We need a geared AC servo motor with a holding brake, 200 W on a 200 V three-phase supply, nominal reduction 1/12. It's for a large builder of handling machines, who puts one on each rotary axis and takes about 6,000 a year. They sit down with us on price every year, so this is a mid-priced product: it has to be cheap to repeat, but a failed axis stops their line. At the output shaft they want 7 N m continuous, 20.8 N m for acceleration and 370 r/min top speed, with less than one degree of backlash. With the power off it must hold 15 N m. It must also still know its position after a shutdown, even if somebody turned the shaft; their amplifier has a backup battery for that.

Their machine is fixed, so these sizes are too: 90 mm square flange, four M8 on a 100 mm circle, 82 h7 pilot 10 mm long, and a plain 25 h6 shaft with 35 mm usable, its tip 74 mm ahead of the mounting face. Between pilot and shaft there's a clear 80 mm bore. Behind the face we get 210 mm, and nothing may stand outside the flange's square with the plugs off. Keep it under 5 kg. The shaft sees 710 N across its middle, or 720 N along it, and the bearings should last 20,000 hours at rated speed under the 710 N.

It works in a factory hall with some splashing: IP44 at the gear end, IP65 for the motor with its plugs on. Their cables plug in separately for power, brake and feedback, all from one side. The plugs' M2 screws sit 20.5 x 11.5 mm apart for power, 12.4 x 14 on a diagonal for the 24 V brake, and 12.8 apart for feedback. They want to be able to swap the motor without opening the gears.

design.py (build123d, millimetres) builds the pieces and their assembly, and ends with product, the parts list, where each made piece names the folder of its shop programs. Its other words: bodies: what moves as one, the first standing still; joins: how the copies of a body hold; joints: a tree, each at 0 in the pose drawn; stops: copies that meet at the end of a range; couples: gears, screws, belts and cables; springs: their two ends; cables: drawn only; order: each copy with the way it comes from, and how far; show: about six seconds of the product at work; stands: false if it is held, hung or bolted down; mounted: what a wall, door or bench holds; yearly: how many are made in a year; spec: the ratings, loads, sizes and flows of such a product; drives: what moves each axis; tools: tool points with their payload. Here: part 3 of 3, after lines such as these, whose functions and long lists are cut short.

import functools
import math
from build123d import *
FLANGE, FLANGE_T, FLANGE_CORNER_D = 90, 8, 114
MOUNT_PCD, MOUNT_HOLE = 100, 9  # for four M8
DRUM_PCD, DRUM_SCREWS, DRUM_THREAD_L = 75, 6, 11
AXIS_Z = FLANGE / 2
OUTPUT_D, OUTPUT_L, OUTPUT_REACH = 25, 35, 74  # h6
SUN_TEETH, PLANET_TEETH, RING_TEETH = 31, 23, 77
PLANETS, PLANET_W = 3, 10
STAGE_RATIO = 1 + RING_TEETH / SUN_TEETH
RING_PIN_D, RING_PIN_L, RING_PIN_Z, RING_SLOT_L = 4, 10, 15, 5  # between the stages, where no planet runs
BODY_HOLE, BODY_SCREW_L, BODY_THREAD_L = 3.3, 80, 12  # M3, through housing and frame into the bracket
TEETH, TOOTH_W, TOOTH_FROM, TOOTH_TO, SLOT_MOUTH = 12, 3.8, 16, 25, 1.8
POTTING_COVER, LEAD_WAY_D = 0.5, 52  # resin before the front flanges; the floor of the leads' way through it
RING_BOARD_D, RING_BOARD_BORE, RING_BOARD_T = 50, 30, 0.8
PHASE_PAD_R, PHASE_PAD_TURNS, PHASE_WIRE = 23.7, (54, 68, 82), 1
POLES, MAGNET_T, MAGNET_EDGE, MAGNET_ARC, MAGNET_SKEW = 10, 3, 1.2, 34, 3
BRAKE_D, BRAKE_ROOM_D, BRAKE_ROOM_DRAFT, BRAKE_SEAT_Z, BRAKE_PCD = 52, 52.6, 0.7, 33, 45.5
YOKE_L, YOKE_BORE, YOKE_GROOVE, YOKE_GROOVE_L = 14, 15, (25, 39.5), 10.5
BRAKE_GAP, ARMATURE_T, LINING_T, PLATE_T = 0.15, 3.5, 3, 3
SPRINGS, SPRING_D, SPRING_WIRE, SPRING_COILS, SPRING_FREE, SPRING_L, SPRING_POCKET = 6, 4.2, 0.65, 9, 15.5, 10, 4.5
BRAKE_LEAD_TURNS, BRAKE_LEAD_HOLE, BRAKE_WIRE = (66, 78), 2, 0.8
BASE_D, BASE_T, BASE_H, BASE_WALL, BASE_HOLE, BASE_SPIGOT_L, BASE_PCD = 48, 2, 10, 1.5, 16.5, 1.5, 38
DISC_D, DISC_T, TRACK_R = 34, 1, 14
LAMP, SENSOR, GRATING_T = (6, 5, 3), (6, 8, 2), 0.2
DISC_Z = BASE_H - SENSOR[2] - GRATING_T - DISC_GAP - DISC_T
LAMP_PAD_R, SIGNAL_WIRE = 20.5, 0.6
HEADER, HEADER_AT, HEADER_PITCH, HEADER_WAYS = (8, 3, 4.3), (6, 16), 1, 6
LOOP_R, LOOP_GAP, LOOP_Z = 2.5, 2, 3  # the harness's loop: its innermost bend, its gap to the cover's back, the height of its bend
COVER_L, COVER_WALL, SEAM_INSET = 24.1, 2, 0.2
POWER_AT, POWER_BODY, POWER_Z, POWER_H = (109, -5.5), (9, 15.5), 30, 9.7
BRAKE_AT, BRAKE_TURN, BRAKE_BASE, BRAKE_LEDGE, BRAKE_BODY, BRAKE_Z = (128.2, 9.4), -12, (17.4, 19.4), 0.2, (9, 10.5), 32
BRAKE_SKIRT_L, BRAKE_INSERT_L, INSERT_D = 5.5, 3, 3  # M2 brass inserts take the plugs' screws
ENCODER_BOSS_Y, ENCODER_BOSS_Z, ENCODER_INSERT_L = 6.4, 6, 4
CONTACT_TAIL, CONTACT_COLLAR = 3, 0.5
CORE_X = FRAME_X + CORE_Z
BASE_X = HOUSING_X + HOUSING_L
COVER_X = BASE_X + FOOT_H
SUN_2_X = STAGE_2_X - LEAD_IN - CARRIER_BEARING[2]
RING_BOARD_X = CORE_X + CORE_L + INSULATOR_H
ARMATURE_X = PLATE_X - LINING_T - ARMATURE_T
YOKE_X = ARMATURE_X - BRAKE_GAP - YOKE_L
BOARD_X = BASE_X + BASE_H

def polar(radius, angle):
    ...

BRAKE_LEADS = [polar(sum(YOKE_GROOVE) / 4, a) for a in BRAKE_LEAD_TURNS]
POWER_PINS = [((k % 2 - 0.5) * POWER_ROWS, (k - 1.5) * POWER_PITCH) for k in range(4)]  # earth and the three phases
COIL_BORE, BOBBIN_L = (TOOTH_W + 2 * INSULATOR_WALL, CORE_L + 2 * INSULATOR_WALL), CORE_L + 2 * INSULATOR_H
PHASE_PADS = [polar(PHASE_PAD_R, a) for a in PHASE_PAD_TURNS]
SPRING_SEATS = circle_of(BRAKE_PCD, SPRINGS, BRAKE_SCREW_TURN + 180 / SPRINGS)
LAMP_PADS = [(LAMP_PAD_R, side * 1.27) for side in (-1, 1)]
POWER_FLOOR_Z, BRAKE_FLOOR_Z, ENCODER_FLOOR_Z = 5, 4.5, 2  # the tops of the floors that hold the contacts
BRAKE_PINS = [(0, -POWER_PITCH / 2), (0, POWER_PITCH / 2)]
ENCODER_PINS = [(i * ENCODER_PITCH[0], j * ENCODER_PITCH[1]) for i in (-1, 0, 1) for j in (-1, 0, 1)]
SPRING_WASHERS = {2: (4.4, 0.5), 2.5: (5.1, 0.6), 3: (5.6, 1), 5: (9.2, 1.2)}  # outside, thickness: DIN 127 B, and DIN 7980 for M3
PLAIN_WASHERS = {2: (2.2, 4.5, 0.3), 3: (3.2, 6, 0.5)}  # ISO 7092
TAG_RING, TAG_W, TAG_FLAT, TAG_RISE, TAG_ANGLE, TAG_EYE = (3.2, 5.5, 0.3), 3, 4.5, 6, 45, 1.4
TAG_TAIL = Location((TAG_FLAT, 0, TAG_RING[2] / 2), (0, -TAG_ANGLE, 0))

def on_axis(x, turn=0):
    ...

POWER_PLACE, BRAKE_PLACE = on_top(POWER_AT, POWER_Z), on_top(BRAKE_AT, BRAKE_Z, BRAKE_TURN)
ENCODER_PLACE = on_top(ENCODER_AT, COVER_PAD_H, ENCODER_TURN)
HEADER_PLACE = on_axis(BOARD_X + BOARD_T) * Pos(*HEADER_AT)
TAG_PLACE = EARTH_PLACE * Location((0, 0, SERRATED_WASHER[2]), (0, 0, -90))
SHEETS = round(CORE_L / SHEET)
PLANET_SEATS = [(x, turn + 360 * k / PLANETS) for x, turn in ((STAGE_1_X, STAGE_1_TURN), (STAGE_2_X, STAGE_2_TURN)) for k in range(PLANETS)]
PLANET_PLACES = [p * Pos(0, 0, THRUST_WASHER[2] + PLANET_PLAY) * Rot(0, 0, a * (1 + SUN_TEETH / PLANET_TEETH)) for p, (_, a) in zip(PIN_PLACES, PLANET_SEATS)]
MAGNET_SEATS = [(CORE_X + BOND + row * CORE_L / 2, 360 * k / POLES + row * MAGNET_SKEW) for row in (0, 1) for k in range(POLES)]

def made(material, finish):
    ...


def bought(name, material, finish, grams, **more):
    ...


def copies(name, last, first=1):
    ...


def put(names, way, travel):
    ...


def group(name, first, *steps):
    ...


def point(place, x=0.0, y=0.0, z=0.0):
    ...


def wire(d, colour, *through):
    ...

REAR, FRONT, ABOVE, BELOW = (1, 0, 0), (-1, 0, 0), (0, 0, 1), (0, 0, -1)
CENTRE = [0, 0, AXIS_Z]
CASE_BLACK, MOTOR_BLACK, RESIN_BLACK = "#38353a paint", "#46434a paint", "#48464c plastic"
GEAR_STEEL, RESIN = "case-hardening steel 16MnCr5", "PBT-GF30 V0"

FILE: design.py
MADE = {
    "Gear case": made("cast iron", CASE_BLACK),
    "Adapter": made("cast iron", CASE_BLACK),
    "Output shaft": made("alloy steel 42CrMo4", "bright steel"),
    "Inner spacer": made("mild steel S235", "steel"),
    "Ring gear": made("alloy steel 42CrMo4", "steel"),  # pre-hardened; nitriding is left out
    "Planet": made(GEAR_STEEL, "steel"),
    "Planet pin": made(GEAR_STEEL, "bright steel"),
    "Carrier": made("alloy steel 42CrMo4", "steel"),
    "Second sun": made(GEAR_STEEL, "steel"),
    "First sun": made(GEAR_STEEL, "steel"),
    "Front bracket": made("aluminium A380", "aluminium"),
    "Stator frame": made("aluminium A380", MOTOR_BLACK),
    "Brake housing": made("aluminium A380", MOTOR_BLACK),
    "Body screw": {**made("bolt steel 23MnB4", "zinc steel"),
                   "threads": [{"male": True, "d": 3, "pitch": 0.5, "from": [0, 0, BODY_THREAD_L - BODY_SCREW_L], "to": [0, 0, -BODY_SCREW_L]}]},
    "Lamination": made("electrical steel M400-50A", "steel"),
    "Insulator": made("PA6 V0", "white plastic"),
    "Connection board": made("FR4", "green"),
    "Motor shaft": made("alloy steel 42CrMo4", "bright steel"),
    "Rotor core": made("mild steel S235", "steel"),
    "Balance ring": made("brass C260", "brass"),
    "Brake yoke": made("mild steel S235", "zinc steel"),
    "Brake spring": made("spring steel", "steel"),
    "Armature": made("steel DC01", "steel"),
    "Brake plate": made("steel DC01", "steel"),
    "Brake spacer": made("free-cutting steel 11SMnPb30", "steel"),
    "Brake hub": made("sintered steel", "steel"),
    "Friction disc": made("bakelite", "#5a4632 plastic"),  # a phenolic friction compound
    "Encoder base": made(RESIN, "black plastic"),
    "Disc hub": made("aluminium 6061-T6", "aluminium"),
    "Encoder board": made("FR4", "green"),
    "Cover gasket": made("rubber NBR", "black rubber"),
    "Encoder cover": made(RESIN, RESIN_BLACK),
    "Power socket": made(RESIN, "#2c2b2f plastic"),
    "Brake socket": made(RESIN, "#2c2b2f plastic"),
    "Encoder socket": made(RESIN, RESIN_BLACK),
    "Power cap": made("TPE", "#232226 plastic"),
    "Brake cap": made("TPE", "#232226 plastic"),
    "Encoder cap": made("TPE", "#232226 plastic"),
    "Side label": made("PET", "white plastic"),
    "Rear label": made("PET", "white plastic"),
}
BEARING_6006 = "ball bearing 6006, 30 x 55 x 13"
HK0808 = "drawn cup needle bearing HK0808, 8 x 12 x 8"
CONNECTOR = "wire-to-board connector, 6 ways, 1.0 pitch, keyed"
BOUGHT = {
    "Output bearing inner": bought(BEARING_6006, "bearing steel 100Cr6", "bright steel", 38),
    "Output bearing outer": bought(BEARING_6006, "bearing steel 100Cr6", "bright steel", 78),
    **{f"{name} bearing {ring}": {"bought": f"BEARING {size}"} for name, size in (("Carrier", 6900), ("Front", 6002), ("Rear", 6000)) for ring in ("inner", "outer")},
    "Needle bearing cup": bought(HK0808, "case-hardened sheet steel", "bright steel", 1.4),
    "Needle bearing needles": bought(HK0808, "bearing steel 100Cr6 needles in a steel cage", "bright steel", 1.2),
    "Thrust washer": bought("shim ring 8 x 14 x 0.5, steel, DIN 988", "steel strip, cold rolled", "steel", 0.4),
    "Output seal": bought("rotary shaft seal 30 x 47 x 5, type A, nbr", "rubber", "black rubber", 12),
    "Input seal": bought("rotary shaft seal 28 x 40 x 7, type A, fkm", "rubber", "#6b4a36 rubber", 9.9),
    "Case O-ring": {"bought": "ORING 68x1"},
    "Socket O-ring": {"bought": "ORING 10x1"},
    "Case circlip": bought("bore circlip DIN 472 55 x 2, groove 58 x 2.15", "spring steel", "blackened spring steel", 8.3, flexible=True),
    "Bracket circlip": bought("bore circlip DIN 472 32 x 1.2, groove 33.7 x 1.3", "spring steel", "blackened spring steel", 2.3, flexible=True),
    "Output circlip": bought("shaft circlip DIN 471 30 x 1.5, groove 28.6 x 1.6", "spring steel", "blackened spring steel", 3.2, flexible=True),
    "Rotor circlip": bought("shaft circlip DIN 471 15 x 1, groove 14.3 x 1.1", "spring steel", "blackened spring steel", 0.7, flexible=True),
    "Ring pin": {"bought": f"ISO2338 {RING_PIN_D}x{RING_PIN_L}"},
    "Wave washer": bought("wave spring washer for bearing 6000, 25.6 x 21.4 x 0.3, 40 N", "spring steel", "bright steel", 0.37, flexible=True),
    "Sun key": bought("parallel key DIN6885 A 4 x 4 x 10, steel C45", "steel C45", "bright steel", 1.15),
    "Rotor magnet": bought("neodymium arc magnet N48SH, 7.3 x 10.9 x 3", "neodymium", "nickel", 1.4),
    "Rotor sleeve": bought("thin-wall stainless tube 29 x 0.15, 26 long", "stainless steel 304", "stainless steel", 2.8),
    "Stator coil": bought("enamelled copper wire 0.37, 108 turns, class F, 200 V", "copper", "copper", 6.8),
    "Potting": bought("filled epoxy potting resin, class F, 1 W/m K", "epoxy", "black plastic", 19),
    "Brake coil": bought("enamelled copper wire 0.2, 1300 turns, 24 V 7.9 W", "copper", "copper", 37),
    "Disc shim": bought("shim ring 6 x 12 x 0.5, steel, DIN 988", "steel strip, cold rolled", "steel", 0.33),
    "Code disc": bought("absolute code disc, chromium on glass, 34 x 10 x 1", "glass", "clear", 2.1),
    "Turn magnet": bought("ring magnet 15 x 10 x 2, magnetised across, ferrite", "ferrite", "dark grey", 1),
    "Encoder LED": bought("infrared LED 850 nm 20 mA with collimating lens", "epoxy", "clear", 0.2),
    "Photodiode array": bought("optical encoder photodiode array with grating, 5 V", "epoxy", "black plastic", 0.2),
    "Turn sensor": bought("micropower Hall latch, SOT-23, 3.6 V", "epoxy", "black plastic", 0.01),
    "Board header": bought(CONNECTOR, "PA6", "white plastic", 0.1),
    "Harness plug": bought(CONNECTOR, "PA6", "white plastic", 0.1),
    "Power contact": bought("pin contact 1.0 with solder cup, 7 A", "brass", "gold", 0.05),
    "Signal contact": bought("pin contact 0.8 with solder cup, 3 A", "brass", "gold", 0.03),
    "Earth contact": bought("first-mate earth pin contact 1.0 with solder cup, 7 A", "brass", "gold", 0.06),
    "Earth tag": bought("solder tag M3, tail bent up 45 deg", "brass, tinned", "tinned", 0.1),
    "Serrated washer": bought("serrated safety washer M3, 3.2 x 5.5 x 0.45", "zinc steel", "zinc steel", 0.05),
    "Brake plug insert": {"bought": f"INSERT M2x{BRAKE_INSERT_L}"},
    "Encoder plug insert": {"bought": f"INSERT M2x{ENCODER_INSERT_L}"},
    "Drum screw": {"bought": "ISO4762 M4x14", "finish": CASE_BLACK},
    "Motor screw": {"bought": "ISO4762 M5x16", "finish": "zinc steel"},
    "Brake screw": {"bought": "ISO4762 M3x25"},
    **{name: {"bought": f"ISO7045 {size}", "finish": "zinc steel"} for name, size in (
        ("Cover screw", "M3x12"), ("Base screw", "M2.5x8"), ("Socket screw", "M2x5"), ("Plate screw", "M3x12"), ("Earth screw", "M3x6"))},
    # A4, which is not magnetic: it ends between the turn counter's latches, and must not lead the brake's field from the shaft to them.
    "Hub screw": {"bought": "ISO7045 M3x10", "material": "stainless steel 316", "finish": "stainless steel"},
    "Hub washer": bought("spring lock washer M3, A4, 3.1 x 5.6 x 1", "stainless steel 316", "stainless steel", 0.11),
    "Board screw": {"bought": "TAPPING 2.2x6.5"},
    **{f"Spring washer M{d}": bought(f"spring lock washer M{d}, {d + 0.1} x {outside} x {thick}", "zinc steel", "zinc steel", grams)
       for (d, (outside, thick)), grams in zip(SPRING_WASHERS.items(), (0.03, 0.05, 0.11, 0.36))},
    **{f"Plain washer M{d}": bought(f"plain washer ISO 7092 M{d}, {bore} x {outside} x {thick}", "zinc steel", "zinc steel", grams)
       for (d, (bore, outside, thick)), grams in zip(PLAIN_WASHERS.items(), (0.03, 0.08))},
}

PLANET_COUNT = len(PLANET_SEATS)
STAGES = [("carrier", "Carrier-1", "First sun-1")] * PLANETS + [("output", "Output shaft-1", "Second sun-1")] * PLANETS


def on_pins(first):
    """Needles and washers are free to creep round; they count with their pin"""
    last = first + PLANETS - 1
    return copies("Planet pin", last, first) + copies("Needle bearing needles", last, first) + copies("Thrust washer", 2 * last, 2 * first - 1)


def planet_set(k):
    """A planet between its washers, on its pin."""
    return group(f"planet set {k}", f"Planet pin-{k}", put(f"Thrust washer-{2 * k}", FRONT, 20), put(f"@planet {k}", FRONT, 20), put(f"Thrust washer-{2 * k - 1}", FRONT, 10))


def sheets(k):
    return copies("Lamination", k * SHEETS, (k - 1) * SHEETS + 1)


def wound_tooth(k):
    """One stack, the insulator that is moulded round it, and its coil, which is wound while the tooth stands free."""
    first, *rest = sheets(k)
    return group(f"tooth {k}", first, *[put(name, REAR, 2) for name in rest],
                 put(f"Insulator-{k}", REAR, BOBBIN_L), {"put": [f"Stator coil-{k}"], "in_place": "wound"})


SEMS = {  # these come with their washers on; the drum screws go in with thread-locker
    "Motor screw": [copies("Spring washer M5", 4)], "Body screw": [copies("Spring washer M3", 4)],
    "Cover screw": [copies("Spring washer M3", 8, 5), copies("Plain washer M3", 4)], "Brake screw": [copies("Spring washer M3", 11, 9)],
    "Plate screw": [copies("Spring washer M3", 14, 12)], "Hub screw": [["Hub washer-1"]], "Base screw": [copies("Spring washer M2.5", 3)],
    "Socket screw": [copies("Spring washer M2", 2), copies("Plain washer M2", 2)]}
TIPS = {"Socket screw": (BELOW, 8), "Brake screw": (REAR, 35)}  # where the others point forward


def sems(name, way, travel):
    return [put(f"@{name.lower()} {k}", way, travel) for k in range(1, len(SEMS[name][0]) + 1)]


def bearing(name, k=1):
    return [f"{name} bearing inner-{k}", f"{name} bearing outer-{k}"]


TOOTH_NUMBERS = range(1, TEETH + 1)
ORDER = [
    *[group(f"{name.lower()} {k}", f"{name}-{k}", *[put(washer, *TIPS.get(name, (FRONT, BODY_SCREW_L + 5))) for washer in washers])
      for name, kinds in SEMS.items() for k, washers in enumerate(zip(*kinds), 1)],
    *[group(f"planet {k}", f"Planet-{k}", put([f"Needle bearing cup-{k}", f"Needle bearing needles-{k}"], REAR, 12)) for k in range(1, PLANET_COUNT + 1)],
    *[planet_set(k) for k in range(1, PLANET_COUNT + 1)],

    group("first stage", "Carrier-1", put("Second sun-1", FRONT, 10), *[put(f"@planet set {k}", REAR, 10) for k in range(1, PLANETS + 1)],
          put(bearing("Carrier"), FRONT, 10)),
    group("second stage", "Output shaft-1", *[put(f"@planet set {k}", REAR, 10) for k in range(PLANETS + 1, PLANET_COUNT + 1)],
          put(bearing("Output", 2), FRONT, 82), put("Inner spacer-1", FRONT, 70)),
    group("adapter", "Adapter-1", put("Input seal-1", FRONT, 25)),
    *[wound_tooth(k) for k in TOOTH_NUMBERS],
    group("core", "@tooth 1", *[put(f"@tooth {k}", REAR, 36) for k in TOOTH_NUMBERS[1:]]),  # round a mandrel, where the seams are welded
    group("power socket", "Power socket-1", put(["Earth contact-1", *copies("Power contact", 3)], ABOVE, 10)),
    group("brake socket", "Brake socket-1", put(copies("Brake plug insert", 2), BELOW, 10), put(copies("Power contact", 5, 4), ABOVE, 10),
          put("Socket O-ring-1", BELOW, 8)),
    group("encoder socket", "Encoder socket-1", put(copies("Encoder plug insert", 2), ABOVE, 8), put(copies("Signal contact", len(ENCODER_PINS)), ABOVE, 10)),
    # The socket comes with its four leads on; they are fed through the window, and soldered to board and tag from behind.
    group("stator", "Stator frame-1", put("@core", REAR, 40), {"put": ["Potting-1"], "in_place": "poured"}, put("Connection board-1", REAR, 6),
          put("@power socket", ABOVE, 12), put("Serrated washer-1", REAR, 4), put("Earth tag-1", REAR, 4), put("Earth screw-1", REAR, 10)),
    group("rotor", "Motor shaft-1", put("Balance ring-1", REAR, 90), put("Rotor core-1", REAR, 90),
          *[put(f"Rotor magnet-{k}", (0, *[round(v, 4) for v in polar(1, 90 + turn)]), 5) for k, (_, turn) in enumerate(MAGNET_SEATS, 1)],
          put("Balance ring-2", REAR, 62), put("Rotor sleeve-1", REAR, 90)),
    # The brake is a unit of its own: its disc is centred on a dummy hub, and gap and torque are tried before it goes on the shaft.
    group("brake", "Brake yoke-1", put("Brake coil-1", REAR, 14), put(copies("Brake spring", SPRINGS), REAR, 14), put("Armature-1", REAR, 8),
          put(copies("Brake spacer", 3), REAR, 10), put("Friction disc-1", REAR, 8), put("Brake plate-1", REAR, 8), *sems("Brake screw", FRONT, 30)),
    group("brake housing", "Brake housing-1", put("Wave washer-1", FRONT, 50)),
    group("encoder base", "Encoder base-1", put("Encoder LED-1", REAR, 12)),
    group("encoder board", "Encoder board-1", put("Photodiode array-1", FRONT, 4), put(copies("Turn sensor", 2), REAR, 4),
          put(["Board header-1", "Harness plug-1"], REAR, 4)),
    group("cover", "Encoder cover-1", put("@encoder socket", ABOVE, 6)),
    group("motor", "Front bracket-1", put(bearing("Front"), REAR, 16), put("Bracket circlip-1", REAR, 10), put("@rotor", REAR, 45), put("Rotor circlip-1", FRONT, 32),
          put("Sun key-1", (0, 1, 0), 8), put("First sun-1", FRONT, 22),  # the press bears on the shaft's shoulder, and not on its bearing
          put("@stator", REAR, 92), put("@brake", REAR, 50),
          put("Brake hub-1", REAR, 28), put(bearing("Rear"), REAR, 22),  # the hub goes into the disc by hand, in plain view
          put("@brake housing", REAR, 56), *sems("Body screw", REAR, 96),  # it only slides on; the frame's two ends get liquid gasket, left out
          *sems("Plate screw", REAR, 18),  # the shaft turns the brake until its holes show
          put("@brake socket", ABOVE, 12), *sems("Socket screw", ABOVE, 14),
          put("@encoder base", REAR, 10), *sems("Base screw", REAR, 18), put("Disc shim-1", REAR, 14), put("Disc hub-1", REAR, 14), *sems("Hub screw", REAR, 14),
          put("Code disc-1", REAR, 10), put("Turn magnet-1", REAR, 10),  # the disc is pushed until its track runs true within 3 microns, and then bonded
          put("@encoder board", REAR, 8), put(copies("Board screw", 3), REAR, 14), put("Cover gasket-1", REAR, 20),
          put("@cover", REAR, 20), *sems("Cover screw", REAR, 34)),
    {"put": ["Gear case-1"]},
    put(bearing("Output"), REAR, 72), put("Case circlip-1", REAR, 60), put("Ring gear-1", REAR, 32), put("Ring pin-1", BELOW, 16),
    put("@second stage", REAR, 118),  # a sleeve through the nose backs the front bearing's inner ring
    put("Output circlip-1", FRONT, 48), put("Output seal-1", FRONT, 46),
    put("@first stage", REAR, 42),  # by hand, turning it into mesh; both stages are greased before the adapter closes them in
    put("Case O-ring-1", REAR, 6), put("@adapter", REAR, 6), put(copies("Drum screw", DRUM_SCREWS), REAR, 14),
    put("@motor", REAR, 46), *sems("Motor screw", REAR, 125),
    put(["Power cap-1", "Brake cap-1", "Encoder cap-1"], ABOVE, 10), put("Side label-1", (0, -1, 0), 20), put("Rear label-1", REAR, 5),
]

JOINS = [
    *[[name, "Gear case-1", "press"] for name in ("Output seal-1", "Ring pin-1")],
    *[[name, "Output shaft-1", "press"] for name in copies("Output bearing inner", 2)],
    *[[f"Planet pin-{k}", carrier, "press"] for k, (_, carrier, _) in enumerate(STAGES, 1)],
    *[[f"Needle bearing cup-{k}", f"Planet-{k}", "press"] for k in range(1, PLANET_COUNT + 1)],
    *[[name, "Second sun-1", "press"] for name in ("Carrier-1", "Carrier bearing inner-1")],
    ["Input seal-1", "Adapter-1", "press"], ["Front bearing outer-1", "Front bracket-1", "press"],
    *[[name, "Motor shaft-1", "press"] for name in ("First sun-1", "Front bearing inner-1", "Rear bearing inner-1")],
    ["Ring gear-1", "Gear case-1", "glue"], ["Rotor core-1", "Motor shaft-1", "glue"], ["Brake hub-1", "Motor shaft-1", "glue"],  # retaining compound
    *[[name, "Rotor core-1", "glue"] for name in copies("Rotor magnet", 2 * POLES) + copies("Balance ring", 2)],
    *[["Rotor sleeve-1", name, "glue"] for name in copies("Balance ring", 2)],
    *[[*pair, "glue"] for k in TOOTH_NUMBERS for pair in zip(sheets(k), sheets(k)[1:])],  # self-bonding strip
    *[[sheets(k)[end], sheets(k % TEETH + 1)[end], "weld"] for k in TOOTH_NUMBERS for end in (0, -1)],  # each seam runs from end to end
    ["Lamination-2", "Stator frame-1", "press"],  # the frame is shrunk on the whole welded ring
    *[[f"Insulator-{k}", name, "overmould"] for k in TOOTH_NUMBERS for name in sheets(k)],
    *[[f"Stator coil-{k}", f"Insulator-{k}", "tie"] for k in TOOTH_NUMBERS],
    *[["Potting-1", name, "glue"] for name in ("Stator frame-1", *copies("Stator coil", TEETH))],
    *[[name, "Connection board-1", "solder"] for name in copies("Stator coil", TEETH)],
    ["Brake coil-1", "Brake yoke-1", "glue"], ["Encoder LED-1", "Encoder base-1", "glue"], ["Code disc-1", "Disc hub-1", "glue"], ["Turn magnet-1", "Disc hub-1", "glue"],
    ["Photodiode array-1", "Encoder board-1", "solder"], ["Board header-1", "Encoder board-1", "solder"],
    *[[name, "Encoder board-1", "solder"] for name in copies("Turn sensor", 2)],
    ["Power socket-1", "Stator frame-1", "glue"], ["Encoder socket-1", "Encoder cover-1", "glue"],
    *[[f"Power contact-{k}", "Power socket-1" if k <= 3 else "Brake socket-1", "glue"] for k in range(1, 6)],  # sealed in with epoxy
    ["Earth contact-1", "Power socket-1", "glue"], *[[name, "Encoder socket-1", "glue"] for name in copies("Signal contact", len(ENCODER_PINS))],
    *[[insert, f"{name} socket-1", "press"] for name in ("Brake", "Encoder") for insert in copies(f"{name} plug insert", 2)],  # heat-set
    *[[f"{name} cap-1", f"{name} socket-1", "press"] for name in ("Power", "Brake", "Encoder")],
    ["Side label-1", "Stator frame-1", "glue"], ["Rear label-1", "Encoder cover-1", "glue"],
]


def way_round(angle):
    """The direction at that angle about the motor's axis."""
    return 0, *[round(v, 2) for v in polar(1, angle)]


def through_window(pin):
    """From a contact of the power socket, over the core's end and the resin, to the rim of the connection board."""
    across = POWER_AT[1] + pin[1]
    turn = math.degrees(math.acos(across / (LEAD_WAY_D / 2 + PHASE_WIRE)))
    return turn, [(point(POWER_PLACE, *pin, POWER_FLOOR_Z - CONTACT_TAIL), BELOW), (point(POWER_PLACE, 1.6, pin[1], -1.2), (0.5, 0, -1)),
                  (point(on_axis(RING_BOARD_X - 0.5), *polar(LEAD_WAY_D / 2 + 0.8 * PHASE_WIRE, turn)), (1, 0, -0.3))]


def phase_lead(k, colour):
    """The three arch over each other to their pads, with length to spare for soldering."""
    (turn, start), pad_turn, x = through_window(POWER_PINS[k + 1]), PHASE_PAD_TURNS[k], RING_BOARD_X + 6.5 - 1.3 * k
    middle = (turn + pad_turn) / 2
    return wire(PHASE_WIRE, colour, *start, (point(on_axis(x), *polar(PHASE_PAD_R - 0.5, middle)), way_round(middle - 90)),
                (point(on_axis(RING_BOARD_X + RING_BOARD_T), *PHASE_PADS[k]), FRONT))


def earth_lead():
    return wire(PHASE_WIRE, "green", *through_window(POWER_PINS[0])[1], (point(TAG_PLACE * TAG_TAIL, TAG_RISE), (0.3, -1, -0.5)))


def brake_lead(k):
    """With a loop, tied down before the yoke, that lets the socket come off."""
    pin, lead, x = BRAKE_PINS[k], BRAKE_LEADS[k], YOKE_X - 3.5 + 1.2 * k
    outer, turn, back, across = BRAKE_D / 2 - 3, 108, BRAKE_LEAD_TURNS[k] + 15, BRAKE_AT[1] + pin[1]

    def along(radius, angle, way):
        return point(on_axis(x), *polar(radius, angle)), way_round(angle + way)

    return wire(BRAKE_WIRE, "yellow", (point(BRAKE_PLACE, *pin, BRAKE_FLOOR_Z - CONTACT_TAIL), BELOW), (point(BRAKE_PLACE, *pin, -BRAKE_SKIRT_L + 2), (-0.2, 0, -1)),
                (point(on_axis(YOKE_X - 1.2), across, math.sqrt((BRAKE_D / 2) ** 2 - across**2)), (-0.6, 0, -1)), along(outer, 85, 90), along(outer, turn, 90),
                along(outer - 3, turn + 9, 180), along(outer - 6, turn, -90), along(outer - 6, back, -90), (point(on_axis(YOKE_X), *lead), REAR),
                (point(on_axis(YOKE_X + YOKE_L - YOKE_GROOVE_L), *lead), REAR))


def harness_lead(k, colour):
    """With a loop under the cover's back, so that the cover lifts far enough to reach the plug."""
    across, radius = (k - (HEADER_WAYS - 1) / 2) * HEADER_PITCH, LOOP_R + k * HEADER_PITCH
    plane, y, top = on_axis(COVER_X + COVER_L - COVER_WALL - LOOP_GAP), HEADER_AT[0] + across, HEADER_AT[1]
    middle, pin = y - radius, ENCODER_PINS[5 + k % 2 * 3 - k // 2]
    return wire(SIGNAL_WIRE, colour, (point(HEADER_PLACE, across, 0, HEADER[2] + 1.7), REAR), (point(plane, y, top - 3), BELOW), (point(plane, y, LOOP_Z), BELOW),
                (point(plane, middle, LOOP_Z - radius), (0, -1, 0)), (point(plane, middle - radius, LOOP_Z), ABOVE), (point(plane, middle - radius, top), ABOVE),
                (point(plane, middle + 2, top + radius + 2, -1), (-0.4, 1, 0.2)), (point(ENCODER_PLACE, *pin, ENCODER_FLOOR_Z - CONTACT_TAIL), ABOVE))


# Supplies, all from the amplifier's cabinet, which also holds the fuses, the overload trip, the brake's varistor and the stop circuit:
#   200 V three-phase, 1.3 A rated and 4.6 A peak: power socket U, V, W > three 0.3 mm2 leads > connection board > twelve coils in star.
#     The amplifier's safe torque off cuts this rail. Earth: the socket's long contact > a green-yellow lead > a tag under a screw of its own in the frame.
#   24 V DC, 0.33 A, through the brake relay and the stop button: brake socket > two leads > brake coil. Without it the brake holds.
#   5 V DC, 0.1 A, and the 3.6 V battery: encoder socket > six-way harness (5 V, ground, serial pair, battery, shield) > encoder board > two leads > LED.
CABLES = [
    *[phase_lead(k, colour) for k, colour in enumerate(("black", "red", "white"))],
    earth_lead(),
    *[brake_lead(k) for k in range(len(BRAKE_PINS))],
    *[wire(SIGNAL_WIRE, colour, (point(on_axis(BASE_X + BASE_T + 1), TRACK_R + LAMP[0] / 2, pad[1]), (0, 1, 0)), (point(on_axis(BASE_X + DISC_Z + 0.5), *pad), REAR),
           (point(on_axis(BOARD_X), *pad), REAR)) for pad, colour in zip(LAMP_PADS, ("red", "black"))],
    *[harness_lead(k, colour) for k, colour in enumerate(("red", "black", "blue", "white", "brown", "green"))],
]

RATIO = STAGE_RATIO**2
MOTOR_TORQUE, MOTOR_PEAK, MOTOR_RPM, EFFICIENCY = 0.64, 1.9, 4500, 0.9
product = {
    "name": "Geared AC servo motor, 200 W, 1/12, with holding brake",
    "yearly": 6000,
    "pieces": {**{name: {"folder": name.lower().replace(" ", "_"), **entry} for name, entry in MADE.items()}, **BOUGHT},
    "bodies": {
        "frame": ["Gear case-1"],
        "output": ["Output shaft-1", *copies("Output bearing inner", 2), "Inner spacer-1", "Output circlip-1", "Carrier bearing outer-1", *on_pins(PLANETS + 1)],
        "carrier": ["Carrier-1", "Second sun-1", "Carrier bearing inner-1", *on_pins(1)],
        **{f"planet {k}": [f"Planet-{k}", f"Needle bearing cup-{k}"] for k in range(1, PLANET_COUNT + 1)},
        # The friction disc counts with the rotor; it also floats along the hub within the air gap
        "rotor": ["Motor shaft-1", "First sun-1", "Sun key-1", "Rotor circlip-1", "Front bearing inner-1", "Rear bearing inner-1", "Rotor core-1",
                  *copies("Rotor magnet", 2 * POLES), *copies("Balance ring", 2), "Rotor sleeve-1", "Brake hub-1", "Friction disc-1",
                  "Disc shim-1", "Disc hub-1", "Code disc-1", "Turn magnet-1", "Hub screw-1", *SEMS["Hub screw"][0]],
        "armature": ["Armature-1"],
    },
    "joins": JOINS,
    "joints": [
        {"name": "output", "type": "hinge", "on": "frame", "moves": "output", "at": CENTRE, "axis": list(REAR)},
        {"name": "carrier", "type": "hinge", "on": "output", "moves": "carrier", "at": point(on_axis(SUN_2_X)), "axis": list(REAR)},
        {"name": "rotor", "type": "hinge", "on": "frame", "moves": "rotor", "at": point(on_axis(CORE_X)), "axis": list(REAR)},
        *[{"name": f"planet {k}", "type": "hinge", "on": body, "moves": f"planet {k}", "at": list(place.position), "axis": list(REAR)}
          for k, ((body, _, _), place) in enumerate(zip(STAGES, PLANET_PLACES), 1)],
        # The coil pulls the armature off; it is switched, and is no axis of the controller.
        {"name": "brake", "type": "slide", "on": "frame", "moves": "armature", "at": point(on_axis(ARMATURE_X)), "axis": list(FRONT), "range": [0, BRAKE_GAP]},
    ],
    "stops": [{"joint": "brake", "at": 0, "between": ["Armature-1", "Friction disc-1"]}, {"joint": "brake", "at": BRAKE_GAP, "between": ["Armature-1", "Brake yoke-1"]}],
    "springs": [{"copy": f"Brake spring-{k}", "from": ["frame", point(on_axis(ARMATURE_X - SPRING_L), *p)], "to": ["armature", point(on_axis(ARMATURE_X), *p)]}
                for k, p in enumerate(SPRING_SEATS, 1)],
    # Each ratio is of the joint's own angle: a planet's against its carrier, the intermediate carrier's against the output.
    "couples": [
        *[{"follows": f"planet {k}", "drive": "output", "ratio": -RING_TEETH / PLANET_TEETH * (STAGE_RATIO if k <= PLANETS else 1), "between": [f"Planet-{k}", "Ring gear-1"]}
          for k in range(1, PLANET_COUNT + 1)],
        {"follows": "carrier", "drive": f"planet {PLANET_COUNT}", "ratio": -PLANET_TEETH / SUN_TEETH, "between": ["Second sun-1", f"Planet-{PLANET_COUNT}"]},
        {"follows": "rotor", "drive": "planet 1", "ratio": -STAGE_RATIO * PLANET_TEETH / RING_TEETH, "between": ["First sun-1", "Planet-1"]},
    ],
    "drives": [{"joint": "output", "by": ["Stator coil-1", "Rotor magnet-1"], "rated": round(MOTOR_TORQUE * RATIO * EFFICIENCY, 1),
                "peak": round(MOTOR_PEAK * RATIO * EFFICIENCY, 1), "speed": round(MOTOR_RPM / RATIO * 6), "brake": True}],
    "tools": [{"on": "Output shaft-1", "at": [OUTPUT_L / 2 - OUTPUT_REACH, 0, AXIS_Z], "payload_kg": 72}],
    "cables": CABLES,
    "order": ORDER,
    "show": [{"move": {"brake": BRAKE_GAP}, "seconds": 0.3}, {"move": {"output": 360}, "seconds": 2.5}, {"move": {"output": 180}, "seconds": 1.5},
             {"move": {"output": 270}, "seconds": 1.2}, {"move": {"brake": 0}, "seconds": 0.5}],
    "stands": False,
    "mounted": ["Gear case-1"],
    "spec": {
        "size": [OUTPUT_REACH + COVER_X + COVER_L, FLANGE, FLANGE], "grams": 4300, "volts": 200, "watts": 200, "ip": 44,  # the reducer's; the motor is IP65
        "mates": [["Gear case-1", f"PCD {MOUNT_PCD}"]],
        "loads": [{"on": "Output shaft-1", "newtons": 710, "way": list(BELOW), "at": [OUTPUT_L / 2 - OUTPUT_REACH, 0, AXIS_Z]},
                  {"on": "Output shaft-1", "newtons": 720, "way": list(REAR), "at": [-OUTPUT_REACH, 0, AXIS_Z]},
                  {"joint": "output", "newton_metres": round(MOTOR_PEAK * RATIO)}],
    },
}
